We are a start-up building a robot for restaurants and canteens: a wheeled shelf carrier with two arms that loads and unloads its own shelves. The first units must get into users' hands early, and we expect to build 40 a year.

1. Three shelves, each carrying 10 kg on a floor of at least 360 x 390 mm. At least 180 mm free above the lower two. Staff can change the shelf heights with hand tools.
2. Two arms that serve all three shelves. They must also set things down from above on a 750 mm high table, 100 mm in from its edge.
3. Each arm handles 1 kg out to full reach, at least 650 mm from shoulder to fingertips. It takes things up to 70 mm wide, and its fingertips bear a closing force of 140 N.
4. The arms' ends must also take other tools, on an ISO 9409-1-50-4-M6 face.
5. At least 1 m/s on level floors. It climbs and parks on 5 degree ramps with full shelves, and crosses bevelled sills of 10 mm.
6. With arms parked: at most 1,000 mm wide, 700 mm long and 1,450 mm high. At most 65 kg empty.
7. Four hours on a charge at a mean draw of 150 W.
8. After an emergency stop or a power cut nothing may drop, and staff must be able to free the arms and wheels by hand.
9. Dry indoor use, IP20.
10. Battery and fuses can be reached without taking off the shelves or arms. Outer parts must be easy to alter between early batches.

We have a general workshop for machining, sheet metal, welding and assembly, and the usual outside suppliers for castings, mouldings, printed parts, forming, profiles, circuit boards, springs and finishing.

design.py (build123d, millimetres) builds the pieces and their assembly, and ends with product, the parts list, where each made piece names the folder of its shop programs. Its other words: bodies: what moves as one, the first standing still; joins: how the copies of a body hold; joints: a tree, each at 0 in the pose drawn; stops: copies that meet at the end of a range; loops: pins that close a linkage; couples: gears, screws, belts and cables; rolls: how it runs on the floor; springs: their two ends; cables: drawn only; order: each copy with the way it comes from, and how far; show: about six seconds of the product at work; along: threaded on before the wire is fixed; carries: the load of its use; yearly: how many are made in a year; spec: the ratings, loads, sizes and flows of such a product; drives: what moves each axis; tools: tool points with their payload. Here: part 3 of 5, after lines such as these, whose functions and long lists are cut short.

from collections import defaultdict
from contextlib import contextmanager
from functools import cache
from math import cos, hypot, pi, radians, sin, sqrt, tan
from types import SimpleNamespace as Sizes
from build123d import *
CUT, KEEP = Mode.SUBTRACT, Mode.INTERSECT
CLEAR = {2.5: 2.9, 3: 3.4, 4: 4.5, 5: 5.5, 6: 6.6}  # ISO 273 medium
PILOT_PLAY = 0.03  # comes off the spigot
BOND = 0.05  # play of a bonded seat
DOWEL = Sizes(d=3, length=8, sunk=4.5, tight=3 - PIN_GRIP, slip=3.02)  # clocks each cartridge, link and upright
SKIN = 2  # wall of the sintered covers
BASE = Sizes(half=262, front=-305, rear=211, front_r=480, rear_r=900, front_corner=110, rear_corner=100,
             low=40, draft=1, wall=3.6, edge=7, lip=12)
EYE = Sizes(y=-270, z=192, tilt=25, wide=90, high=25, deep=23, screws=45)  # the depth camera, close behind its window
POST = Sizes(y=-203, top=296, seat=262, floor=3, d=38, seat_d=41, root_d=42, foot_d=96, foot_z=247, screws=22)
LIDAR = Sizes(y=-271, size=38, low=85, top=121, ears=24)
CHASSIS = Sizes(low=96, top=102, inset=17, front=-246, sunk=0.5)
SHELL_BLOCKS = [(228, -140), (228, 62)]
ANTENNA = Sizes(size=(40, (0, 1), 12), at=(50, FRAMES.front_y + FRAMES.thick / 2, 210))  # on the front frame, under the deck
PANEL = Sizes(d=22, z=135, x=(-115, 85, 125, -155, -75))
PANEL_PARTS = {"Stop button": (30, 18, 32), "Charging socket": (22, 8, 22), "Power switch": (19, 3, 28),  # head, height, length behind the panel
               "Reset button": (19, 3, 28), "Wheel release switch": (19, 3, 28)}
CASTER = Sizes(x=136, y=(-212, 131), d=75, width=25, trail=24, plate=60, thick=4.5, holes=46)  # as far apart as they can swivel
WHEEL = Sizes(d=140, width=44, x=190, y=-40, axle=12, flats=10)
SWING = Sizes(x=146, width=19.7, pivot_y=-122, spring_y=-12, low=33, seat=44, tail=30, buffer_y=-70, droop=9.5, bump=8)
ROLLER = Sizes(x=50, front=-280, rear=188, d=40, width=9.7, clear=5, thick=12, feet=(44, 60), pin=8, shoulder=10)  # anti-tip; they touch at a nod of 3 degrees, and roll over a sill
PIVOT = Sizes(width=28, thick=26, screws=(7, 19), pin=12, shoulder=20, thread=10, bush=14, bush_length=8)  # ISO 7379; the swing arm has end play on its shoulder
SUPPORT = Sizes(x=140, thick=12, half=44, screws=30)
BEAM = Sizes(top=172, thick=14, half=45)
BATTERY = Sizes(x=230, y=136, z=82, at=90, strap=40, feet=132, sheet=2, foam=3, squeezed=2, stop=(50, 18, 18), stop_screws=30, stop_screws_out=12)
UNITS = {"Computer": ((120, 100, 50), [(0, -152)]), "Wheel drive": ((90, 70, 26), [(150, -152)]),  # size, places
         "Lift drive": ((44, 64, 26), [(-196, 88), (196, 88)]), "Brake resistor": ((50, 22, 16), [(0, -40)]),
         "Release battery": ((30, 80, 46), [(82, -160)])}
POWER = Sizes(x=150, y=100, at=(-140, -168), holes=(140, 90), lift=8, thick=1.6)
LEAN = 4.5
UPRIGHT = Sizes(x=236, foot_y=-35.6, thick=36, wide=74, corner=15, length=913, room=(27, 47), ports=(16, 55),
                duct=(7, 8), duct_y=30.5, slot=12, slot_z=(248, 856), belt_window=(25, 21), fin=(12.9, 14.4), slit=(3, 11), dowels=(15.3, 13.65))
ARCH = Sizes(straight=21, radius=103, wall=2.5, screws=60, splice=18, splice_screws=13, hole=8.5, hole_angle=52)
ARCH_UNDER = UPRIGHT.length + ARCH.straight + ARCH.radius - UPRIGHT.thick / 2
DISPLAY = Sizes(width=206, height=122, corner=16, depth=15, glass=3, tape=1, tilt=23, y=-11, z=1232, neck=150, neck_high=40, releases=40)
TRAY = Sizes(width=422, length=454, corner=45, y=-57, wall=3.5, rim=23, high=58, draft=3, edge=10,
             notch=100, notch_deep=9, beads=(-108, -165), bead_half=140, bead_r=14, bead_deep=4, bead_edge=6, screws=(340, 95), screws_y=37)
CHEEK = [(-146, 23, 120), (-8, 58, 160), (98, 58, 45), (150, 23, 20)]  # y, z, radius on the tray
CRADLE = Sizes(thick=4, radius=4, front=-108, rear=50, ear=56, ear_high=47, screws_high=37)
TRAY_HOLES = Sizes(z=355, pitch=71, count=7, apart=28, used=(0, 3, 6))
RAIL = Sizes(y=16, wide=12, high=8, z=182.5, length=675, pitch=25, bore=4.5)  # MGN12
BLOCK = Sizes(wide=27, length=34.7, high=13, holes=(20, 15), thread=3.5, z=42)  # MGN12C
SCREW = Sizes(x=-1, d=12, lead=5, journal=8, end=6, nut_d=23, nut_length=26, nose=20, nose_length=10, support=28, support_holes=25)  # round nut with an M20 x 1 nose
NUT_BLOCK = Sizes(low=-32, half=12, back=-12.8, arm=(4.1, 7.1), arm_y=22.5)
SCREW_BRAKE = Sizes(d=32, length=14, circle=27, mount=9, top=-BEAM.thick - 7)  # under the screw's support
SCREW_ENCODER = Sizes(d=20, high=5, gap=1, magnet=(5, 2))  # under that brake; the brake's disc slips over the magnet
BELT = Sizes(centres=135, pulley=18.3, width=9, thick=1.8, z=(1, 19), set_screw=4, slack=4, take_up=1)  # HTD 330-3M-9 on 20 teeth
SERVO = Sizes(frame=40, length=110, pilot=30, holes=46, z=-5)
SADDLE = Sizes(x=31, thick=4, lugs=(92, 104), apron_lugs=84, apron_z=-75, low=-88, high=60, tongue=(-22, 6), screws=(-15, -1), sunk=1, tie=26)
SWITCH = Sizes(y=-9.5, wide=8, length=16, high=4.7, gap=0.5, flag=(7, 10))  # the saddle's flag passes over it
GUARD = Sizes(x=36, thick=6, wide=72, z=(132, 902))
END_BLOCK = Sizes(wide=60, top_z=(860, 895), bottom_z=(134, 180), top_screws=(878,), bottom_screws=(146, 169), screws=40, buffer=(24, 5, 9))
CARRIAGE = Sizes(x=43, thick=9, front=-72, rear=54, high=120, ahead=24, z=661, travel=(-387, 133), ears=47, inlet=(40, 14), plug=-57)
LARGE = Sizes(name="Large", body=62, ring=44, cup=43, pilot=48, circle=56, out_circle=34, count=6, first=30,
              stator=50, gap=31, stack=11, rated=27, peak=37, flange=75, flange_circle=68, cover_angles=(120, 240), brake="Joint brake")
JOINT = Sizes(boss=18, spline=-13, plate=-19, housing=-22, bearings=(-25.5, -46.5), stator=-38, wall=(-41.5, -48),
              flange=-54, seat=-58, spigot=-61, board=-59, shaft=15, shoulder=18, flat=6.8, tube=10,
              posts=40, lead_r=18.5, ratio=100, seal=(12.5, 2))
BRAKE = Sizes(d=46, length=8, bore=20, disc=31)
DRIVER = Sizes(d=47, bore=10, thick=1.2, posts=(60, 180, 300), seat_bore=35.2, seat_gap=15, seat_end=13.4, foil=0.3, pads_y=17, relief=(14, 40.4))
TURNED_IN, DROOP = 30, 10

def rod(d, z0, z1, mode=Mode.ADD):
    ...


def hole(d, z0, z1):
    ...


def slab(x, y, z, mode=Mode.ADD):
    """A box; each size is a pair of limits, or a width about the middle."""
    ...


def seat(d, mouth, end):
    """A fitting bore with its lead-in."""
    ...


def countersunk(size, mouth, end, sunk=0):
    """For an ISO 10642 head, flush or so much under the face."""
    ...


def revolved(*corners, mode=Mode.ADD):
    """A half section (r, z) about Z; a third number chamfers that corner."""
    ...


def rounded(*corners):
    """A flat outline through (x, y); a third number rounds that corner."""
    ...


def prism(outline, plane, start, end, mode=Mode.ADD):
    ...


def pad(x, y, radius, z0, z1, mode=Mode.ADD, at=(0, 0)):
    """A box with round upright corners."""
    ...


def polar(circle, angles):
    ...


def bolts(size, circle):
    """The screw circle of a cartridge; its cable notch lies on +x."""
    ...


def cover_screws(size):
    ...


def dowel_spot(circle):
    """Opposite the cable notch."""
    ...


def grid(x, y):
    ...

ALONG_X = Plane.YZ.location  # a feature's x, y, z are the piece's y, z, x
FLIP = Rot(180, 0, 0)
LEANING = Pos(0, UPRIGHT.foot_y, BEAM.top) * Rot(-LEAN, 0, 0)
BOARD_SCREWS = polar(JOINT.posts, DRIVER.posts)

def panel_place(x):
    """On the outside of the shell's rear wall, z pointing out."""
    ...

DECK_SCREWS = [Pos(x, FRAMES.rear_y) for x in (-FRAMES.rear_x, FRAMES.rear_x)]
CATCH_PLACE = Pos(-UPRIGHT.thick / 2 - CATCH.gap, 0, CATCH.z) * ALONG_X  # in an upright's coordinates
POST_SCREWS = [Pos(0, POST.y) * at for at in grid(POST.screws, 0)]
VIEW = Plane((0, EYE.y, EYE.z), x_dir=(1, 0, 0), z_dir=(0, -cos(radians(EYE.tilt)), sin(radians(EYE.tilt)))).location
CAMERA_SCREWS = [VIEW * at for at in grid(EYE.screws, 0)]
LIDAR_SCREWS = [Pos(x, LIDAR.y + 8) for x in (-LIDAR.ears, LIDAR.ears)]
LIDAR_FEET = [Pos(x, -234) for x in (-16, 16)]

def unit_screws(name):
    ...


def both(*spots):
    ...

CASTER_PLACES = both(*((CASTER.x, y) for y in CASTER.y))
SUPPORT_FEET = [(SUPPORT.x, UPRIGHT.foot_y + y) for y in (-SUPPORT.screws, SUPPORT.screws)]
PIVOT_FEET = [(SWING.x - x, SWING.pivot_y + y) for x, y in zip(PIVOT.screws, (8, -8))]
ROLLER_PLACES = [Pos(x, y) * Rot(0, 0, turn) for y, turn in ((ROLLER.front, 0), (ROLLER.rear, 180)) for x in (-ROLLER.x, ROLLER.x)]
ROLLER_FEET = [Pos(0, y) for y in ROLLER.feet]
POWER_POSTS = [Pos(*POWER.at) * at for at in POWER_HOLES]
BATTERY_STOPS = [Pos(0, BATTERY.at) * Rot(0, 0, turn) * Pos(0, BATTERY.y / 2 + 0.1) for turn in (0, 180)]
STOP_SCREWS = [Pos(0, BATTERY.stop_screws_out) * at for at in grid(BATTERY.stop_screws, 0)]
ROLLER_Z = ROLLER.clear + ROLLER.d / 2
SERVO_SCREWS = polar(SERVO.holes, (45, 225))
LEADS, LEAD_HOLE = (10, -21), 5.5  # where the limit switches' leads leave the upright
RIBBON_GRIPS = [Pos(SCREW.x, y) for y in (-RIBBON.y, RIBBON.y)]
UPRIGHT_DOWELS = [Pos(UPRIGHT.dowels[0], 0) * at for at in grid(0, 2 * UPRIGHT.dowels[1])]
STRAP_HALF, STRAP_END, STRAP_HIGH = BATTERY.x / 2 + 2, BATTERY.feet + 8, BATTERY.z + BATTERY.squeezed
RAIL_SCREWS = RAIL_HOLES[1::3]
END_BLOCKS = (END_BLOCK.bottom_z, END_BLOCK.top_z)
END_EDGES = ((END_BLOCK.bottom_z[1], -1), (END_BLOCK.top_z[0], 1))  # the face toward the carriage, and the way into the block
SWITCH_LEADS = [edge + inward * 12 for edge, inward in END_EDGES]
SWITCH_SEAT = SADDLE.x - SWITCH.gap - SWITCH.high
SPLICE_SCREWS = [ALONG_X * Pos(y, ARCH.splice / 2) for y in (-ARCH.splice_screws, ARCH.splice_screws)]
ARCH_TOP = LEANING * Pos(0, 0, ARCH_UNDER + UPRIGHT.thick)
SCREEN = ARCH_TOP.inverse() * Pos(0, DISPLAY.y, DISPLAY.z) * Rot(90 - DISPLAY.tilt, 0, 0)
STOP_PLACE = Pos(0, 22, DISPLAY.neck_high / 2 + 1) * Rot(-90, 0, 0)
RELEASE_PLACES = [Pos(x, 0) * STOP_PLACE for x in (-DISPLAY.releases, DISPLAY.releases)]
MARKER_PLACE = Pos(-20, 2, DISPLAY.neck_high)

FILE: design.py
def make_display_shell():
    """z = 0 on top of the arch."""
    rim = DISPLAY.glass + DISPLAY.tape
    with BuildPart() as part:
        pad(DISPLAY.neck, 74, 12, 0, DISPLAY.neck_high, at=(0, -15))
        fillet(part.edges().group_by(Axis.Z)[-1], 5)
        pad(DISPLAY.neck - 2 * SKIN - 2, 68, 9, 3, DISPLAY.neck_high - 3, CUT, (0, -15))
        with Locations(SCREEN):
            slab(300, 200, (-DISPLAY.depth + 1, 60), CUT)
        with BuildPart():
            with BuildSketch(Plane(SCREEN).offset(-rim)):
                RectangleRounded(DISPLAY.width, DISPLAY.height, DISPLAY.corner)
            extrude(amount=rim - DISPLAY.depth, taper=15)
        with BuildSketch(Plane(SCREEN).offset(-rim)):
            RectangleRounded(DISPLAY.width - 12, DISPLAY.height - 12, DISPLAY.corner - 6)
        extrude(amount=rim + SKIN - DISPLAY.depth, mode=CUT)
        with Locations(SCREEN * Pos(0, 22)):  # for cables and the stop button's nut
            slab(126, 36, (-DISPLAY.depth - 1, -5), CUT)
        with Locations(*grid(2 * ARCH.screws, 0)):
            rod(12, 0, 14)
            hole(3.4, 0, 14)
        hole(16, 0, 3)
        with Locations(STOP_PLACE, *RELEASE_PLACES):
            hole(PANEL.d + 0.3, -4, 1)
        with Locations(MARKER_PLACE):
            hole(14.6, -4, 1)
    return part.part


def make_screen():
    with BuildPart() as part:
        pad(DISPLAY.width, DISPLAY.height, DISPLAY.corner, -DISPLAY.glass, 0)
        fillet(part.edges().group_by(Axis.Z)[-1], 2)
        slab(170, 100, (-9, -DISPLAY.glass))
    return part.part


def make_screen_tape():
    """Adhesive foam: lets glass and shell grow apart."""
    with BuildPart() as part:
        pad(DISPLAY.width - 1, DISPLAY.height - 1, DISPLAY.corner - 0.5, 0, DISPLAY.tape)
        pad(DISPLAY.width - 12, DISPLAY.height - 12, DISPLAY.corner - 6, 0, DISPLAY.tape, CUT)
    return part.part


def make_marker_camera():
    with BuildPart() as part:
        rod(14, -16, 0)
        rod(19, 0, 2)
    return part.part


# ---- Trays: z = 0 under the floor
TRAY_SCREWS = [Pos(0, TRAY.screws_y) * at for at in grid(*TRAY.screws)]


def tray_body(wall, high):
    with BuildPart() as part:
        with BuildSketch(Plane.XY.offset(wall)):
            RectangleRounded(TRAY.width - 2 * wall, TRAY.length - 2 * wall, TRAY.corner - wall)
        extrude(amount=high - wall, taper=-TRAY.draft)
        fillet(part.edges().group_by(Axis.Z)[0], TRAY.edge - wall)
        radius = TRAY.bead_r - wall
        for y in TRAY.beads:
            with BuildPart():
                with BuildSketch(Plane.XZ.offset(-y)):
                    with Locations((0, TRAY.bead_r - TRAY.bead_deep)):
                        SlotCenterToCenter(2 * TRAY.bead_half, 2 * radius)
                    split(bisect_by=Plane.XZ.offset(TRAY.bead_deep - TRAY.bead_r), keep=Keep.BOTTOM)
                revolve(axis=Axis((0, y, TRAY.bead_r - TRAY.bead_deep), (1, 0, 0)))
        floor = part.faces().filter_by(Plane.XY).sort_by(Axis.Z)[0]
        fillet([edge for wire in floor.inner_wires() for edge in wire.edges()], TRAY.bead_edge + wall)
    return part.part


def cheek_outline():
    """What is trimmed off the rim, seen from the side."""
    return rounded((-300, TRAY.rim), *CHEEK, (300, TRAY.rim), (300, 90), (-300, 90))


def notch_outline():
    half, low = TRAY.notch / 2, TRAY.rim - TRAY.notch_deep
    return rounded((-half - 12, TRAY.rim + 6), (-half + 3, low, 8), (half - 3, low, 8), (half + 12, TRAY.rim + 6))


def make_tray():
    with BuildPart() as part:
        add(tray_body(0, TRAY.high + 1))
        add(tray_body(TRAY.wall, TRAY.high + 3), mode=CUT)
        prism(cheek_outline(), Plane.YZ, -250, 250, CUT)
        prism(notch_outline(), Plane.XZ, 200, 250, CUT)
        with Locations(*TRAY_SCREWS):
            countersunk(4, TRAY.wall, 0)
    return part.part


def tray_level(k):
    """The middle of a pair of tray holes, between the uprights."""
    return (LEANING * Pos(0, 0, TRAY_HOLES.z + k * TRAY_HOLES.pitch)).position


CRADLE_HOLES = [Pos(0, TRAY.y - tray_level(k).Y) * at for k in TRAY_HOLES.used for at in TRAY_SCREWS]
EAR_SCREWS = [Pos(0, 0, CRADLE.screws_high) * Rot(-LEAN, 0, 0) * at for at in grid(0, TRAY_HOLES.apart)]


def cradle_outline(end):
    """Seen from above, to x = end."""
    half = [(190, CRADLE.front, 10), (200, -CRADLE.ear / 2, 0), (end, -CRADLE.ear / 2, 0), (end, CRADLE.ear / 2, 0), (200, CRADLE.ear / 2, 0), (190, CRADLE.rear, 6)]
    return rounded(*half, *((-x, y, r) for x, y, r in half[::-1]))


def make_tray_cradle():
    """z = 0 under the sheet, y = 0 between its ear screws."""
    x, t, r = UPRIGHT.x - UPRIGHT.thick / 2, CRADLE.thick, CRADLE.radius
    with BuildPart() as part:
        half, inside = [(x, 0, r + t), (x, CRADLE.ear_high), (x - t, CRADLE.ear_high)], [(x - t, t, r)]
        other = lambda corners: [(-c[0], *c[1:]) for c in corners[::-1]]
        prism(rounded(*half, *inside, *other(inside), *other(half)), Plane.XZ, -200, 200)
        prism(cradle_outline(x + 1), Plane.XY, 0, CRADLE.ear_high, KEEP)
        with Locations(*CRADLE_HOLES):
            hole(4, 0, t)
        for side in (-1, 1):
            with Locations(*(at * ALONG_X for at in EAR_SCREWS)):
                countersunk(4, side * (x - t), side * x)
    return part.part


# ---- Lift
def make_rail(wide, high, length, pitch, bore):
    """Along x from 0, on z = 0."""
    with BuildPart() as part:
        slab((0, length), wide, (0, high))
        with Locations(*grid(0, wide)):
            slab((0, length), 1.6, (high - 3.2, high - 1.8), CUT)
        with Locations(*((pitch * (k + 0.5), 0) for k in range(length // pitch))):
            hole(3.5, 0, high)
            hole(6, high - bore, high)
    return part.part


def make_rail_block(rail, rail_high, wide, length, high, holes, thread):
    with BuildPart() as part:
        slab(length, wide, (2.5, high))
        slab(length, rail + 0.06, (0, rail_high + 0.3), CUT)
        with Locations(*grid(0, rail)):
            slab(length, 1.5, (rail_high - 3.17, rail_high - 1.83))
        with Locations(*grid(*holes)):
            hole(3, high, high - thread)
    return part.part


def make_ball_screw():
    r, journal, step, end = SCREW.d / 2, SCREW.journal / 2, -BEAM.thick - 14, SCREW_BRAKE.top - SCREW_BRAKE.mount - SCREW_BRAKE.length + 2
    with BuildPart() as part:
        revolved((0, end), (SCREW.end / 2, end, 0.5), (SCREW.end / 2, step), (journal, step, 0.5), (journal, BELT.z[1]), (r, BELT.z[1]), (r, UPRIGHT.length - 2.5), (5, UPRIGHT.length - 2.5),
                 (5, UPRIGHT.length), (journal + 0.003, UPRIGHT.length), (journal + 0.003, UPRIGHT.length + 6, 0.5), (0, UPRIGHT.length + 6))
        slab((journal - 0.5, 6), 10, (step, BELT.z[1]), CUT)
        slab((SCREW.end / 2 - 0.5, 6), 10, (end, step - 1), CUT)  # drives the brake's disc
    return part.part


def make_ball_nut():
    """Hangs under z = 0, by its nose."""
    with BuildPart() as part:
        rod(SCREW.nut_d, -SCREW.nut_length, 0)
        rod(SCREW.nose, 0, SCREW.nose_length)
        hole(SCREW.d + 0.05, -SCREW.nut_length, SCREW.nose_length)
    return part.part


def make_nut_block(tapped_nose=True):
    """Its arm reaches through the slit into a cable chamber; the ribbon's moving end is bonded to it."""
    face, low, top, (near, far), half = UPRIGHT.room[0] / 2 - 1, NUT_BLOCK.low, SADDLE.tongue[1], NUT_BLOCK.arm, NUT_BLOCK.half
    with BuildPart() as part:
        prism(rounded((face, -7, 2), (face, 7, 2), (far, 10, 4.1), (far, NUT_BLOCK.arm_y, 1), (near, NUT_BLOCK.arm_y, 1), (near, half),
                      (NUT_BLOCK.back, half, 11.5), (NUT_BLOCK.back, -half, 11.5), (3, -half, 8)), Plane.XY, low, top)
        with Locations((SCREW.x, 0)):
            hole(SCREW.d + 1, low, top)
            hole(SCREW.nose - 1, low, low + SCREW.nose_length + 3.5)
            if tapped_nose:
                hole(SCREW.nose, low, low + SCREW.nose_length + 1.5)
        with Locations(*(ALONG_X * Pos(0, z) for z in SADDLE.screws)):
            hole(4, 0, face)
    return part.part


BRAKE_FACE = SCREW_BRAKE.top - SCREW_BRAKE.mount
SCREW_BRAKE_SCREWS = polar(SCREW_BRAKE.circle, (0, 120, 240))


def make_brake_mount():
    """Under the screw's support, on the same four screws; the bearings' nut turns inside it."""
    with BuildPart() as part:
        pad(35, 35, 4, BRAKE_FACE, SCREW_BRAKE.top)
        hole(19, BRAKE_FACE, SCREW_BRAKE.top)
        with Locations(*grid(SCREW.support_holes, SCREW.support_holes)):
            hole(CLEAR[3], BRAKE_FACE, SCREW_BRAKE.top)
            hole(6.2, BRAKE_FACE, SCREW_BRAKE.top - 3)
        with Locations(*SCREW_BRAKE_SCREWS):
            hole(2.5, BRAKE_FACE, SCREW_BRAKE.top)
    return part.part


def make_screw_brake():
    """It holds the screw itself with 176 N at the carriage, so that a broken belt drops nothing."""
    low = BRAKE_FACE - SCREW_BRAKE.length
    with BuildPart() as part:
        rod(SCREW_BRAKE.d, low, BRAKE_FACE)
        hole(12, low, BRAKE_FACE)
        hole(22.6, BRAKE_FACE - 3.7, BRAKE_FACE - 1.5)
        with Locations(*SCREW_BRAKE_SCREWS):
            hole(CLEAR[2.5], low, BRAKE_FACE)
    return part.part


def make_screw_brake_disc():
    with BuildPart() as part:
        rod(22, BRAKE_FACE - 3.6, BRAKE_FACE - 1.6)
        rod(11, BRAKE_FACE - 9, BRAKE_FACE - 1.6)
        with BuildSketch() as bore:
            Circle((SCREW.end + BOND) / 2)
            with Locations((SCREW.end / 2 - 0.48 + 2, 0)):
                Rectangle(4, 10, mode=CUT)
        prism(bore.sketch, Plane.XY, BRAKE_FACE - 9, BRAKE_FACE, CUT)
    return part.part


def make_screw_encoder():
    """Bonded under the screw's brake; it reads the magnet on the screw's end, and so sees a broken belt."""
    top = BRAKE_FACE - SCREW_BRAKE.length
    with BuildPart() as part:
        rod(SCREW_ENCODER.d, top - SCREW_ENCODER.high, top)
        hole(12, top - SCREW_ENCODER.gap, top)
    return part.part


def make_screw_support():
    """FK8, hanging under the cross beam."""
    under = -BEAM.thick
    with BuildPart() as part:
        pad(35, 35, 4, under - 7, under)
        rod(SCREW.support - PILOT_PLAY, under, -1)
        hole(14.1, under - 7, 0)
        hole(20.1, under - 3, -4)
        with Locations(*grid(SCREW.support_holes, SCREW.support_holes)):
            hole(CLEAR[3], under - 7, under)
    return part.part


def make_support_sleeve():
    with BuildPart() as part:
        rod(14, -BEAM.thick - 7.5, BELT.z[0])
        rod(20, -BEAM.thick - 2.95, -4.05)
        hole(SCREW.journal, -BEAM.thick - 7.5, BELT.z[0])
    return part.part


SET_SCREW = Pos(SCREW.journal / 2 - 0.5 + 4, 0, BELT.set_screw) * ALONG_X  # an M3 x 4 with its tip on the flat


def make_pulley():
    low, top = BELT.z
    with BuildPart() as part:
        revolved((0, low), (8, low), (8, top - 12), (11.5, top - 12), (11.5, top - 11), (BELT.pulley / 2, top - 11), (BELT.pulley / 2, top - 1), (11.5, top - 1), (11.5, top), (0, top))
        with BuildSketch(Plane.XY.offset(low)):
            Circle(SCREW.journal / 2)
            with Locations((SCREW.journal / 2 - 0.5 + 2, 0)):
                Rectangle(4, 10, mode=CUT)
        extrude(amount=top - low, mode=CUT)
        with Locations(SET_SCREW):
            hole(3, -4, 1)
    return part.part


def make_belt():
    with BuildPart() as part:
        with BuildSketch(Plane.XY.offset(BELT.z[1] - 10.5)):
            with Locations((-BELT.centres / 2, 0)):
                SlotCenterToCenter(BELT.centres, BELT.pulley + 2 * BELT.thick)
                SlotCenterToCenter(BELT.centres, BELT.pulley, mode=CUT)
        extrude(amount=BELT.width)
    return part.part


def make_lift_servo():
    with BuildPart() as part:
        pad(SERVO.frame, SERVO.frame, 4, SERVO.z - SERVO.length, SERVO.z)
        rod(SERVO.pilot - PILOT_PLAY, SERVO.z, SERVO.z + 2.5)
        hole(SCREW.journal + 0.1, SERVO.z - 30, 0)
        with Locations(*SERVO_SCREWS):
            hole(4, SERVO.z, SERVO.z - 9)
    return part.part


def make_lift_servo_shaft():
    with BuildPart() as part:
        rod(SCREW.journal, SERVO.z - 29.9, BELT.z[1] + 1)
        slab((SCREW.journal / 2 - 0.5, 6), 10, (BELT.z[0], 30), CUT)
    return part.part


# The carriage's plates lie in the plane of the upright's outer face: x across it, y up, z outward.
BLOCK_PLACES = grid(2 * RAIL.y, 2 * BLOCK.z)
APRON_SCREWS = [Pos(0, SADDLE.apron_z) * at for at in grid(SADDLE.apron_lugs, 0)]


def make_saddle():
    top, (lug_x, lug_y) = SADDLE.x + SADDLE.thick, (v / 2 for v in SADDLE.lugs)
    half = [(lug_x + 6, SADDLE.low, 3), (lug_x + 6, -20, 3), (29, -20, 6), (29, 22, 6), (lug_x + 6, 22, 3), (lug_x + 6, SADDLE.high, 3)]
    wide, length = SWITCH.flag
    flag = lambda y, way: [(SWITCH.y + way * wide / 2, y, 3.2), (SWITCH.y + way * wide / 2, y + way * length, 1), (SWITCH.y - way * wide / 2, y + way * length, 1), (SWITCH.y - way * wide / 2, y, 3.2)]
    with BuildPart() as part:
        prism(rounded(*half, *flag(SADDLE.high, 1), *((-x, y, r) for x, y, r in half[::-1]), *flag(SADDLE.low, -1)), Plane.XY, SADDLE.x, top)
        for side in (-1, 1):  # for the tie that holds the arm's cable
            pad(12, 16, 3.2, top - 1.3, top, CUT, (side * (SADDLE.tie + 2.5), CARRIAGE.inlet[1]))
            with Locations(*(Pos(side * SADDLE.tie, CARRIAGE.inlet[1]) * at for at in grid(0, 10))):
                hole(CLEAR[3], SADDLE.x, top)
        for side in (-1, 1):
            for y, length in ((lug_y, 16), (-lug_y, 16), (SADDLE.apron_z, 14)):
                pad(14.5, length, 3, top, CARRIAGE.x, at=(side * (lug_x - 1.25), y))
        pad(UPRIGHT.slot - 2, SADDLE.tongue[1] - SADDLE.tongue[0], 3, UPRIGHT.room[0] / 2 - 1, SADDLE.x, at=(0, sum(SADDLE.tongue) / 2))
        with Locations(*grid(*SADDLE.lugs)):
            hole(5, SADDLE.x, CARRIAGE.x)
        with Locations(*APRON_SCREWS):
            hole(4, SADDLE.x, CARRIAGE.x)
        with Locations(*(place * at for place in BLOCK_PLACES for at in grid(*BLOCK.holes))):
            countersunk(3, top, SADDLE.x, SADDLE.sunk)
        with Locations(*((0, z) for z in SADDLE.screws)):
            hole(CLEAR[4], 0, top)
            hole(7.5, top - 4.2, top)
    return part.part


def make_cable_tie():
    groove = SADDLE.x + SADDLE.thick - 1.3
    with BuildPart() as part:
        slab(2.5, 11, (SADDLE.x - 4.5, groove + 1))
        slab(2.5, 9, (SADDLE.x - 3.5, groove), CUT)
    return part.part


def make_carriage_plate():
    """The arm's first cartridge lies toward -x."""
    low, top = CARRIAGE.x, CARRIAGE.x + CARRIAGE.thick
    with BuildPart() as part:
        pad(CARRIAGE.rear - CARRIAGE.front, CARRIAGE.high, 3, low, top, at=((CARRIAGE.rear + CARRIAGE.front) / 2, 0))
        with Locations(*grid(*SADDLE.lugs)):
            hole(CLEAR[5], low, top)
            hole(9, top - 3, top)
        with Locations((-CARRIAGE.ahead, 0)):
            seat(LARGE.body - 2, top, top - 7)
            with Locations(dowel_spot(LARGE.flange_circle)):
                hole(DOWEL.tight, low, top)
            with Locations(*bolts(LARGE, LARGE.flange_circle), *polar(2 * CARRIAGE.ears, (45, 135, 225, 315))):
                hole(3, low, top)
        pad(7, 2 * CARRIAGE.inlet[1] + 8, 3.2, low, top, CUT, (-CARRIAGE.inlet[0], 0))  # the arm's cable
    return part.part


def make_carriage_apron():
    with BuildPart() as part:
        pad(SADDLE.apron_lugs + 16, 26, 2, 0, 6)
        with Locations(*grid(SADDLE.apron_lugs, 0)):
            hole(CLEAR[4], 0, 6)
    return part.part


def end_block(span, screws, edge, lead):
    face, middle = UPRIGHT.thick / 2, sum(span) / 2
    with BuildPart() as part:
        pad(END_BLOCK.wide, span[1] - span[0], 2, face, GUARD.x, at=(0, middle))
        with Locations(*(Pos(0, middle) * at for at in grid(END_BLOCK.screws, 0))):
            hole(CLEAR[4], face, GUARD.x)
            hole(7.5, face + 12, GUARD.x)
        with Locations(*((0, z) for z in screws)):
            hole(5, face, GUARD.x)
        pad(SWITCH.wide + 1, 2 * (SWITCH.length + 4), 3.2, SWITCH_SEAT, GUARD.x, CUT, (SWITCH.y, edge))
        with Locations((SWITCH.y, lead)):
            hole(4.2, face, SWITCH_SEAT)
    return part.part


def make_top_end_block():
    return end_block(END_BLOCK.top_z, END_BLOCK.top_screws, END_BLOCK.top_z[0], SWITCH_LEADS[1])


def make_bottom_end_block():
    return end_block(END_BLOCK.bottom_z, END_BLOCK.bottom_screws, END_BLOCK.bottom_z[1], SWITCH_LEADS[0])


def make_lift_guard():
    low, top, half = *GUARD.z, GUARD.wide / 2
    with BuildPart() as part:
        prism(rounded((-half, low, 10), (half, low, 10), (half, top, 2), (-half, top, 2)), Plane.XY, 0, GUARD.thick)
        with Locations(*((0, z) for z in END_BLOCK.bottom_screws + END_BLOCK.top_screws)):
            hole(CLEAR[5] + 1, 0, GUARD.thick)
    return part.part


# ---- Where each copy lies, what it moves with, and when it goes in
places, bodies = defaultdict(list), {"frame": []}
joins, joints, couples, loops, stops, springs, drives, tools, cables, wheels = ([] for _ in range(10))
order = []
benches = [order]

SCREWS = {"Cap screw": "ISO4762", "Button screw": "ISO7380", "Countersunk screw": "ISO10642", "Tapping screw": "TAPPING"}
CAP, BUTTON, SUNK = (f"{kind} screw, thread lock " for kind in ("Cap", "Button", "Countersunk"))
PATCHED = "Cap screw, nylon patch lock "  # in or beside plastics that liquid thread lock would crack
HOME, UP, DOWN = Location(), (0, 0, 1), (0, 0, -1)


def point(at, x=0, y=0, z=0):
    return [round(v, 3) for v in (at * Pos(x, y, z)).position]


def way(at, x=0, y=0, z=1):
    return [round(v, 5) + 0.0 for v in ((at * Pos(x, y, z)).position - at.position).normalized()]


def copy_of(piece, body, at):
    places[piece].append(at)
    name = f"{piece}-{len(places[piece])}"
    bodies.setdefault(body, []).append(name)
    return name


def step(names, origin=None, travel=0):
    benches[-1].append({"put": list(names), **({"from": list(origin), "travel": travel} if origin else {})})


def by_way_of(*moves):
    """The last step comes in by several straight moves, given from its place outward."""
    benches[-1][-1] = {"put": benches[-1][-1]["put"], "path": [[round(v, 3) for v in move] for move in moves]}


def fit(piece, body, at, origin=None, travel=60, join=None):
    """One copy, put in from that way; join: (the copy that it is fast to, how)."""
    name = copy_of(piece, body, at)
    step([name], origin, travel)
    if join:
        joins.append([name, *join])
    return name


def fasten(piece, body, at, spots, travel=30):
    """Screws at spots of the frame at, each driven down its own z."""
    by_way = defaultdict(list)
    for spot in spots:
        by_way[tuple(way(at * spot))].append(copy_of(piece, body, at * spot))
    for origin, names in by_way.items():
        step(names, origin, travel)
    return [name for names in by_way.values() for name in names]


def on(z, spots, flip=False):
    """Screw seats on the level z, heads up or, flipped, down."""
    return [spot * Pos(0, 0, z) * (FLIP if flip else HOME) for spot in spots]


@contextmanager
def aside(name, origin, travel):
    """What is put inside this block is built on a bench, and then goes in as one."""
    benches.append([])
    yield
    order.append({"group": name, "steps": benches.pop()})
    step(["@" + name], origin, travel)


def hinge(name, parent, child, at, axis, span=None, **more):
    joints.append({"name": name, "type": "hinge", "on": parent, "moves": child, "at": point(at), "axis": list(axis), **({"range": list(span)} if span else {}), **more})


def cable(d, *corners, finish="black rubber", sweep=0):
    """A cable along corners (body, point), each rounded to 3.1 diameters, or to the radius sweep where there is room."""
    spots, through = [Vector(*spot) for _, spot in corners], []
    runs = [(b - a).normalized() for a, b in zip(spots, spots[1:])]
    mark = lambda body, spot, run: through.append([body, [round(v, 2) for v in spot], [round(v, 4) for v in run]])
    mark(corners[0][0], spots[0], runs[0])
    for (body, _), last, spot, following, before, after in zip(corners[1:], spots, spots[1:], spots[2:], runs, runs[1:]):
        turn, room = tan(radians(before.get_angle(after)) / 2), min((spot - last).length, (following - spot).length) / 2
        lead = max(3.1 * d * turn, min(sweep * turn, room), 0.6)
        for at, run in ((spot - before * lead, before), (spot + after * lead, after)):
            if (at - Vector(*through[-1][1])).length > 1:
                mark(body, at, run)
    if (spots[-1] - Vector(*through[-1][1])).length > 1:
        mark(corners[-1][0], spots[-1], runs[-1])
    cables.append({"d": d, "finish": finish, "through": through})


def via(body, at, *spots):
    return [(body, point(at, *spot)) for spot in spots]


def bearing(piece, at, inner, outer, origin):
    rings = [copy_of(f"{piece} inner ring", inner, at), copy_of(f"{piece} outer ring", outer, at)]
    step(rings, origin, 30)
    return rings


def cartridge(joint, size, case, output, fixed, moving, origin):
    """One joint's drive. case and output are the frames of its two sides; fixed and moving the bodies that they belong to."""
    rotor, front, back, kind = f"{joint} rotor", way(case), way(case, z=-1), size.name
    with aside(f"{joint} cartridge", origin, 110):
        housing_copy = fit(f"{kind} joint housing", fixed, case)
        stator = fit(f"{kind} motor stator", fixed, case, front, join=(housing_copy, "glue"))
        fit("Wave washer", fixed, case * Pos(0, 0, JOINT.bearings[1] - 0.6), front)
        with aside(f"{joint} rotor set", front, 70):
            shaft = fit("Rotor shaft", rotor, case)
            fit("Tube seal", rotor, case, front, 20, (shaft, "press"))
            magnets = fit(f"{kind} motor rotor", rotor, case, front, join=(shaft, "glue"))
            rings = [bearing("Rotor bearing", case * Pos(0, 0, z), rotor, fixed, side) for z, side in zip(JOINT.bearings, (front, back))]
        plate = fit(f"{kind} bearing plate", fixed, case, front)
        gear = [copy_of(f"{kind} {piece}", body, at) for piece, body, at in (
            ("wave generator", rotor, case), ("flexspline", moving, output), ("circular spline", fixed, case),
            ("output bearing inner ring", moving, output), ("output bearing outer ring", fixed, case), ("output seal", fixed, case))]
        step(gear, front, 40)
        fasten(CAP + "M3x25", fixed, case, on(-4.2, bolts(size, size.circle)))
        step([copy_of(size.brake, fixed, case), copy_of(f"{size.brake} disc", rotor, case)], back, 40)
        fit("Board seat", fixed, case, back, 30)
        fit("Thermal pad", fixed, case, back, 30)
        fit("Motor encoder ring", rotor, case, back, 30, (shaft, "glue"))
        tube = fit("Cable tube", moving, output, front, 70, (gear[3], "glue"))
        fit("Output encoder ring", moving, output, back, 30, (tube, "glue"))
        fit("Driver board", fixed, case * Pos(0, 0, JOINT.board) * FLIP, back, 30)
        fasten(CAP + "M2.5x16", fixed, case, on(JOINT.board - DRIVER.thick, BOARD_SCREWS, flip=True))
    joins.extend([[rings[0][0], shaft, "press"], [rings[1][0], shaft, "press"], [rings[0][1], plate, "glue"], [gear[0], shaft, "glue"]])
    cable(1.6, *via(fixed, case, (JOINT.lead_r - 1.8, 0, JOINT.stator - 2.8), (JOINT.lead_r, 0, -46), (JOINT.lead_r, 0, JOINT.board)), finish="red plastic")
    cable(1.2, *via(fixed, case, (-12.3, 10.5, JOINT.wall[1] - BRAKE.length), (-12.3, 10.5, JOINT.board)))
    return Sizes(name=joint, size=size, case=case, fixed=fixed, rotor=rotor, motor=[stator, magnets], gear=gear[:2])


def arm_joint(drive, parent, child, axis, span, speed):
    hinge(drive.name, parent, child, drive.case, axis, span)
    hinge(drive.rotor, drive.fixed, drive.rotor, drive.case, axis)
    couples.append({"follows": drive.rotor, "drive": drive.name, "ratio": -JOINT.ratio if drive.fixed == parent else JOINT.ratio, "between": drive.gear, "unit": True})
    drives.append({"joint": drive.name, "by": drive.motor, "rated": drive.size.rated, "peak": drive.size.peak, "speed": speed, "brake": True})


def case_dowel(size, case, fixed, bracket, side):
    """Pressed into what carries a cartridge, which comes from that side of its own z."""
    start = JOINT.seat - DOWEL.sunk if side > 0 else JOINT.flange + DOWEL.sunk - DOWEL.length
    fit("Dowel", fixed, case * dowel_spot(size.flange_circle) * Pos(0, 0, start), way(case, z=side), 20, (bracket, "press"))


def output_dowel(size, output, moving, link):
    """Pressed into the bare link on the bench; it slips into the output ring, so that no press force goes through a reducer."""
    fit("Dowel", moving, output * dowel_spot(size.out_circle) * Pos(0, 0, DOWEL.sunk - DOWEL.length), way(output, z=-1), 20, (link, "press"))


def roll_joint(joint, size, case, output, fixed, moving):
    drive = cartridge(joint, size, case, output, fixed, moving, way(case))
    fasten(CAP + "M3x10", fixed, case, on(JOINT.flange, bolts(size, size.flange_circle)), 60)
    return drive


def pitch_joint(joint, size, case, output, fixed, moving, *moves):
    drive = cartridge(joint, size, case, output, fixed, moving, way(case, z=-1))
    if moves:
        by_way_of(*moves)
    fasten(CAP + "M3x10", fixed, case, on(JOINT.seat, bolts(size, size.flange_circle), flip=True))
    return drive


def output_screws(piece, size, body, at, z):
    fasten(piece, body, at, on(z, bolts(size, size.out_circle)), 20)


def cable_bush(body, at, z, bracket):
    """Lines the pilot hole that the cable comes through."""
    fit("Cable bush", body, at * Pos(0, 0, z), way(at), 12, (bracket, "press"))


def arm_plug(body, at, spot, along, across, origin):
    """Joins the leads of two cartridges; it hangs on them."""
    along, across = Vector(way(at, *along)), Vector(way(at, *across))
    fit("Arm plug", body, Plane(point(at, *spot), x_dir=across.cross(along), z_dir=along).location, origin, 30)


def sleeve(piece, size, body, case, length=6, z=0):
    fit(piece, body, case, way(case), 90)
    fasten(CAP + f"M3x{length}", body, case, on(JOINT.flange + 3 + z, cover_screws(size)), 60)


def running_gear():
    chassis = fit("Chassis plate", "frame", Pos(0, 0, CHASSIS.low))
    for k, at in enumerate(CASTER_PLACES, 1):
        fork, wheel = f"caster {k} fork", f"caster {k} wheel"
        axle = at * Pos(0, CASTER.trail, CASTER.d / 2) * ALONG_X
        parts = [copy_of("Caster plate", "frame", at), copy_of("Caster fork", fork, at), copy_of("Caster wheel", wheel, axle)]
        step(parts, DOWN, 40)
        fasten(CAP + "M5x10", "frame", at, on(CHASSIS.low - CASTER.thick, grid(CASTER.holes, CASTER.holes), flip=True), 100)
        hinge(f"caster {k} swivel", "frame", fork, at * Pos(0, 0, CHASSIS.low - 9), UP)
        hinge(wheel, fork, wheel, axle, (1, 0, 0))
        wheels.append([wheel, parts[2]])
    for k, at in enumerate(ROLLER_PLACES, 1):
        roller, s = f"roller {k}", 1 if at.position.X > 0 else -1
        axle = Plane(at.position + Vector(s * ROLLER.thick / 2, 0, ROLLER_Z), z_dir=(s, 0, 0)).location
        with aside(f"anti-tip leg {k}", DOWN, 40):
            fit("Roller leg", "frame", at * ALONG_X)
            fit("Roller", roller, axle * Pos(0, 0, (ROLLER.shoulder - ROLLER.width) / 2), way(axle), 20)
            fasten("Shoulder screw, thread lock", "frame", axle, [HOME], 40)
        fasten(SUNK + "M5x16", "frame", at, on(CHASSIS.top - CHASSIS.sunk, ROLLER_FEET))
        hinge(roller, "frame", roller, axle * Pos(0, 0, ROLLER.shoulder / 2), (1, 0, 0))
    for side, s in SIDES:
        swing, wheel, out = f"{side} swing arm", f"{side} wheel", (s, 0, 0)
        middle = s * (SWING.x + SWING.width / 2)
        hub = Plane((s * WHEEL.x, WHEEL.y, WHEEL.d / 2), x_dir=(0, s, 0), z_dir=out).location
        pivot = Plane((s * (SWING.x - 0.1), SWING.pivot_y, WHEEL.d / 2), z_dir=out).location
        fit(f"{side.title()} pivot block", "frame", HOME, DOWN)
        fasten(SUNK + "M5x16", "frame", HOME, on(CHASSIS.top - CHASSIS.sunk, [Pos(s * x, y) for x, y in PIVOT_FEET]))
        fasten("Shoulder screw, thread lock", "frame", Pos(middle, SWING.spring_y, CHASSIS.low), [FLIP])  # one in each end of the spring
        buffer = fit("Suspension buffer", "frame", Pos(middle, SWING.buffer_y, CHASSIS.low - END_BLOCK.buffer[1] / 2) * ALONG_X, DOWN, 30, (chassis, "glue"))
        with aside(f"{side} suspension", DOWN, 160):
            arm = fit("Swing arm", swing, Pos(middle, 0, 0) * ALONG_X)
            for z, origin in ((0, (-s, 0, 0)), (SWING.width - PIVOT.bush_length, out)):
                fit("Pivot bush", swing, pivot * Pos(0, 0, 0.1 + z), origin, 30, (arm, "press"))
            motor = [copy_of("Hub motor stator", swing, hub), copy_of("Hub motor wheel", wheel, hub)]
            step(motor, out, 50)
            fasten("Axle nut, thread lock", swing, hub, on(SWING.x - WHEEL.x, [HOME], flip=True))
            fasten("Shoulder screw, thread lock", swing, Pos(middle, SWING.spring_y, SWING.seat), [HOME])
            spring = fit("Suspension spring", swing, Pos(middle, SWING.spring_y, SWING.seat), UP, 40)
        fasten("Pivot screw, thread lock", "frame", pivot, [HOME], 40)
        hinge(f"{side} suspension", "frame", swing, pivot, (1, 0, 0), (-SWING.droop, SWING.bump))
        hinge(wheel, swing, wheel, hub, (1, 0, 0))
        stops.extend([{"joint": f"{side} suspension", "at": -SWING.droop, "between": [arm, chassis]}, {"joint": f"{side} suspension", "at": SWING.bump, "between": [arm, buffer]}])
        springs.append({"copy": spring, "from": [swing, [middle, SWING.spring_y, SWING.seat]], "to": ["frame", [middle, SWING.spring_y, CHASSIS.low]]})
        drives.append({"joint": wheel, "by": motor, "rated": 5, "peak": 10, "speed": 980, "brake": True})
        wheels.append([wheel, motor[1]])


def electrics():
    for name, (_, spots) in UNITS.items():
        for spot, screws in zip(spots, unit_screws(name)):
            fit(name, "frame", Pos(*spot, CHASSIS.top), UP)
            fasten(CAP + "M4x8", "frame", HOME, on(CHASSIS.top + 3, screws), 60)
    fasten("Power board standoff", "frame", HOME, on(CHASSIS.top, POWER_POSTS))
    fit("Power board", "frame", Pos(*POWER.at, CHASSIS.top + POWER.lift), UP)
    fasten(CAP + "M3x6", "frame", HOME, on(CHASSIS.top + POWER.lift + POWER.thick, POWER_POSTS))
    for at in BATTERY_STOPS:
        fit("Battery stop", "frame", at * Pos(0, 0, CHASSIS.top), UP)
        fasten(CAP + "M4x8", "frame", at, on(CHASSIS.top + BATTERY.sheet, STOP_SCREWS))
    fit("Battery", "frame", Pos(0, BATTERY.at, CHASSIS.top), UP)
    with aside("strap", UP, 100):
        strap = fit("Battery strap", "frame", Pos(0, BATTERY.at, CHASSIS.top))
        fit("Battery pad", "frame", Pos(0, BATTERY.at, CHASSIS.top + STRAP_HIGH - BATTERY.foam), DOWN, 100, (strap, "glue"))
    fasten(CAP + "M4x8", "frame", HOME, on(CHASSIS.top + BATTERY.sheet, both((BATTERY.feet, BATTERY.at))))
    with aside("lidar", UP, 60):
        fit("Lidar bracket", "frame", HOME)
        fit("Lidar", "frame", HOME, DOWN)
        fasten(PATCHED + "M3x8", "frame", HOME, on(LIDAR.top + 4, LIDAR_SCREWS))
    fasten("Tapping screw 4.2x16", "frame", HOME, on(CHASSIS.low, LIDAR_FEET, flip=True))
    for _, s in SIDES:
        fit("Beam support", "frame", Pos(s * SUPPORT.x, 0), UP)
    fasten(CAP + "M6x16", "frame", HOME, on(CHASSIS.low, both(*SUPPORT_FEET), flip=True), 25)
    beam = fit("Cross beam", "frame", LEANING, ALONG_UPRIGHT)
    for post in (upright_frame(s) for _, s in SIDES):
        for piece, at in (("Cord grip", Pos(*LEADS)), ("Ribbon grip", RIBBON_GRIPS[0]), *(("Dowel", at * Pos(0, 0, -DOWEL.sunk)) for at in UPRIGHT_DOWELS)):
            fit(piece, "frame", post * at, ALONG_UPRIGHT, 30, (beam, "press"))
    fasten(CAP + "M6x25", "frame", LEANING, on(0, grid(2 * SUPPORT.x, 2 * SUPPORT.screws)))


def upright_frame(s):
    """On the cross beam, in the middle of an upright; x outward."""
    return LEANING * Rot(0, 0, 0 if s > 0 else 180) * Pos(UPRIGHT.x, 0)


def lift_drive(side, s):
    post, up, down = upright_frame(s), ALONG_UPRIGHT, way(LEANING, z=-1)
    carriage, screw, rotor = f"{side} carriage", f"{side} lift screw", f"{side} lift rotor"
    axis, servo, slide = post * Pos(SCREW.x, 0), post * Pos(SCREW.x - BELT.centres, 0), post * Pos(0, 0, CARRIAGE.z)
    step([copy_of("Screw support", "frame", axis), copy_of("Screw support bearings", screw, axis)], down, 160)
    with aside(f"{side} ball screw", up, 70):
        nut_at = slide * Pos(SCREW.x, 0, NUT_BLOCK.low)
        unit = [copy_of("Ball screw", screw, axis), copy_of("Ball nut", carriage, nut_at)]
        step(unit)
        fit("Nut block", carriage, slide, up, 320)  # on the nut's nose, with thread lock
        driven = fit("Pulley", screw, axis, down, 70)
        fasten("Set screw, thread lock", screw, axis, [SET_SCREW], 15)
        top = bearing("Screw bearing", axis * Pos(0, 0, UPRIGHT.length), screw, "frame", up)
    fasten("Screw nut, thread lock", screw, axis, on(-BEAM.thick - 7.5, [HOME], flip=True), 30)
    fit("Brake mount", "frame", axis, down, 160)
    fasten(CAP + "M3x16", "frame", axis, on(SCREW_BRAKE.top - 3, grid(SCREW.support_holes, SCREW.support_holes), flip=True), 160)
    brake = [copy_of("Screw brake", "frame", axis), copy_of("Screw brake disc", screw, axis)]
    step(brake, down, 160)
    fasten(CAP + "M2.5x20", "frame", axis, on(BRAKE_FACE - SCREW_BRAKE.length, SCREW_BRAKE_SCREWS, flip=True), 160)
    fit("Screw magnet", screw, axis * Pos(0, 0, BRAKE_FACE - SCREW_BRAKE.length), down, 160, (unit[0], "glue"))
    fit("Screw encoder", "frame", axis, down, 160, (brake[0], "glue"))
    motor = [copy_of("Lift servo", "frame", servo), copy_of("Lift servo shaft", rotor, servo)]
    step(motor, down, 140)
    fasten(CAP + "M4x12", "frame", servo, on(0, SERVO_SCREWS))
    driver = fit("Pulley", rotor, servo, up, 30)
    fasten("Set screw, thread lock", rotor, servo, [SET_SCREW], 15)
    # A new belt goes in with the carriage on its lower buffer: brake and support drop past the wheel, and the belt is led through their seat, round the screw's end.
    belt = copy_of("Lift belt", "frame", axis)
    order.append({"put": [belt], "in_place": "wound"})  # an endless belt, slipped over both pulleys with the servo slid in
    fit("Upright", "frame", post, up, 940)
    fasten(CAP + "M5x25", "frame", post, on(-BEAM.thick, grid(*UPRIGHT.ports), flip=True))
    splice = fit("Arch splice", "frame", post * Pos(0, 0, UPRIGHT.length), up)
    for at in RIBBON_GRIPS:
        fit("Ribbon grip", "frame", post * at * Pos(0, 0, UPRIGHT.length + ARCH.splice), up, 30, (splice, "press"))
    fasten(CAP + "M5x30", "frame", post, on(UPRIGHT.length + ARCH.splice, grid(*UPRIGHT.ports)), 40)
    joins.append([top[0], unit[0], "press"])
    clear = {f"{side} J3": TURNED_IN, f"{side} J7": 90 - DROOP}  # for the whole travel the forearm leaves the trays, and the gripper is raised
    joints.append({"name": f"{side} lift", "type": "slide", "on": "frame", "moves": carriage, "at": point(slide, SADDLE.x), "axis": up, "range": list(CARRIAGE.travel), "after": clear})
    hinge(screw, "frame", screw, axis, up)
    hinge(rotor, "frame", rotor, servo, up)
    couples.append({"follows": screw, "drive": f"{side} lift", "ratio": -360 / SCREW.lead, "between": unit, "unit": True})
    couples.append({"follows": rotor, "drive": screw, "between": [driver, driven], "belt": belt})
    drives.append({"joint": f"{side} lift", "by": motor, "rated": 300, "peak": 600, "speed": 100, "brake": True})


def panel_part(piece, at, wall):
    fit(piece, "frame", at, way(at), 60)
    fasten("Panel nut", "frame", at, on(-wall, [HOME], flip=True), 110)


def bodywork():
    with aside("base shell", ALONG_UPRIGHT, 1050):
        shell = fit("Base shell", "frame", HOME)
        for at in both(*SHELL_BLOCKS):
            inward = at.position.X < 0
            fit("Shell block", "frame", at * Pos(0, 0, CHASSIS.top) * Rot(0, 0, 180 * inward), (1 if inward else -1, 0, 0), 40, (shell, "glue"))
        for piece, x in zip(PANEL_PARTS, PANEL.x):
            panel_part(piece, panel_place(x), BASE.wall + 0.1)
    with aside("deck", ALONG_UPRIGHT, 1000):
        deck = fit("Deck", "frame", HOME)
        fit("Camera window", "frame", HOME, DOWN, 60, (deck, "glue"))
        with aside("post", UP, 40):
            fit("Deck post", "frame", HOME, join=(deck, "glue"))
            fit("Deck lidar", "frame", HOME, UP, 30)
            fasten(PATCHED + "M3x8", "frame", HOME, on(POST.seat - POST.floor, POST_SCREWS, flip=True), 50)
        for side, s in SIDES:
            collar = fit(f"{side.title()} collar", "frame", HOME, UP, 70, (deck, "glue"))
            fit("Deck catch", "frame", upright_frame(s) * CATCH_PLACE, (s, 0, 0), 15, (collar, "press"))
        with aside("depth camera", DOWN, 100):
            front = fit("Front deck frame", "frame", HOME, join=(deck, "glue"))
            fit("Depth camera", "frame", HOME, way(VIEW), 30)
            fasten(PATCHED + "M3x16", "frame", HOME, on(-EYE.deep - 10, CAMERA_SCREWS, flip=True), 50)
            fit("Antenna", "frame", Pos(*ANTENNA.at), (0, 1, 0), 30, (front, "glue"))
        fit("Rear deck frame", "frame", HOME, DOWN, 100, (deck, "glue"))
    fasten("Tapping screw 4.2x16", "frame", HOME, on(CHASSIS.low, both(*SHELL_BLOCKS), flip=True))
    fasten(PATCHED + "M4x16", "frame", HOME, on(CHASSIS.top + 10, DECK_SCREWS), 130)
    for side, _ in SIDES:
        fit(f"{side.title()} bumper", "frame", HOME, (0, -1, 0), 150, (shell, "glue"))
    arch = LEANING * Pos(0, 0, UPRIGHT.length)
    fit("Arch", "frame", arch, ALONG_UPRIGHT)
    for _, s in SIDES:
        fasten(BUTTON + "M4x12", "frame", upright_frame(s) * Pos(0, 0, UPRIGHT.length), on(-UPRIGHT.thick / 2, SPLICE_SCREWS, flip=True))
    with aside("display", ALONG_UPRIGHT, 60):
        case = fit("Display shell", "frame", ARCH_TOP)
        panel_part("Stop button", ARCH_TOP * STOP_PLACE, 3)
        for at in RELEASE_PLACES:
            panel_part("Arm release button", ARCH_TOP * at, 3)
        fit("Marker camera", "frame", ARCH_TOP * MARKER_PLACE, ALONG_UPRIGHT, 30, (case, "glue"))
        tape = fit("Screen tape", "frame", ARCH_TOP * SCREEN * Pos(0, 0, -DISPLAY.glass - DISPLAY.tape), way(ARCH_TOP * SCREEN), 30, (case, "glue"))
        fit("Touch screen", "frame", ARCH_TOP * SCREEN, way(ARCH_TOP * SCREEN), 30, (tape, "glue"))
    under = LEANING * Pos(0, 0, ARCH_UNDER)
    with aside("speakers", way(under, z=-1), 40):
        cover = fit("Arch cover", "frame", under)
        for x in (-30, 30):
            fit("Speaker", "frame", under * Pos(x, 0, SKIN - 12), ALONG_UPRIGHT, 30, (cover, "glue"))
    fasten("Tapping screw 4.2x50", "frame", under, on(-3, grid(2 * ARCH.screws, 0), flip=True), 70)
    for k in TRAY_HOLES.used:
        cradle = Pos(tray_level(k)) * Pos(0, 0, -CRADLE.screws_high)
        tray = Pos(0, TRAY.y, cradle.position.Z + CRADLE.thick)
        fit("Tray cradle", "frame", cradle, (0, -1, 0), 150)
        head = UPRIGHT.x - UPRIGHT.thick / 2 - CRADLE.thick
        fasten(SUNK + "M4x8", "frame", cradle, [at * Rot(0, -90 * s, 0) * Pos(0, 0, -head) for at in EAR_SCREWS for _, s in SIDES])
        fit("Tray", "frame", tray, (0, -1, 0), 330)
        fasten("Countersunk screw, nylon patch lock M4x8", "frame", tray, on(TRAY.wall, TRAY_SCREWS))


J1_PLACE = Pos(-CARRIAGE.ahead, 0, CARRIAGE.x + CARRIAGE.thick - JOINT.seat)  # on the carriage plate


def lift_guide(side, s):
    """Gives the carriage plate's frame."""
    face, carriage, out, wall = upright_frame(s) * ALONG_X, f"{side} carriage", (s, 0, 0), UPRIGHT.thick / 2
    slide = face * Pos(0, CARRIAGE.z)
    for x in (-RAIL.y, RAIL.y):
        step([copy_of("Lift rail", "frame", face * Pos(x, RAIL.z, wall) * Rot(0, 0, 90)),
              *(copy_of("Lift rail block", carriage, slide * Pos(x, z, wall) * Rot(0, 0, 90)) for z in (-BLOCK.z, BLOCK.z))], out, 40)
        fasten(CAP + "M3x8", "frame", face, on(wall + RAIL.high - RAIL.bore, [Pos(x, z) for z in RAIL_SCREWS]))
    saddle = fit("Saddle", carriage, slide, out)
    fasten(SUNK + "M3x6", carriage, slide, on(SADDLE.x + SADDLE.thick - SADDLE.sunk, [place * at for place in BLOCK_PLACES for at in grid(*BLOCK.holes)]))
    fasten(CAP + "M4x25", carriage, slide, on(SADDLE.x + SADDLE.thick - 4.2, [Pos(0, z) for z in SADDLE.screws]))
    tie = fit("Cable tie", carriage, slide * Pos(-s * SADDLE.tie, CARRIAGE.inlet[1]), join=(saddle, "tie"))
    order[-1] = {"put": [tie], "in_place": "tied"}
    wide, proud, high = END_BLOCK.buffer
    for piece, span, (edge, inward) in zip(("Bottom end block", "Top end block"), END_BLOCKS, END_EDGES):
        block = fit(piece, "frame", face, out)
        fasten(CAP + "M4x16", "frame", face * Pos(0, sum(span) / 2), on(wall + 12, grid(END_BLOCK.screws, 0)))
        fit("Lift buffer", "frame", face * Pos(wide / 2, edge - inward * proud / 2, GUARD.x - 0.5 - high / 2), out, 30, (block, "glue"))
        fit("Limit switch", "frame", face * Pos(SWITCH.y, edge + inward * (SWITCH.length / 2 + 0.5), SWITCH_SEAT), out, 30, (block, "glue"))
    fit("Lift guard", "frame", face * Pos(0, 0, GUARD.x), out)
    spots = [Pos(0, z) for z in END_BLOCK.bottom_screws + END_BLOCK.top_screws]
    fasten("Guard washer", "frame", face, on(GUARD.x + GUARD.thick, spots))
    fasten(PATCHED + "M5x16", "frame", face, on(GUARD.x + GUARD.thick + 1, spots))
    plate = slide * Rot(0, 0, 0 if s > 0 else 180)
    with aside(f"{side} carriage plate", out, 60):
        case_dowel(LARGE, plate * J1_PLACE, carriage, fit("Carriage plate", carriage, plate), 1)
    fasten(PATCHED + "M5x16", carriage, slide, on(CARRIAGE.x + CARRIAGE.thick - 3, grid(*SADDLE.lugs)))
    fit("Carriage apron", carriage, slide * Pos(0, SADDLE.apron_z, CARRIAGE.x), out)
    fasten(CAP + "M4x16", carriage, slide, on(CARRIAGE.x + 6, APRON_SCREWS))
    return plate
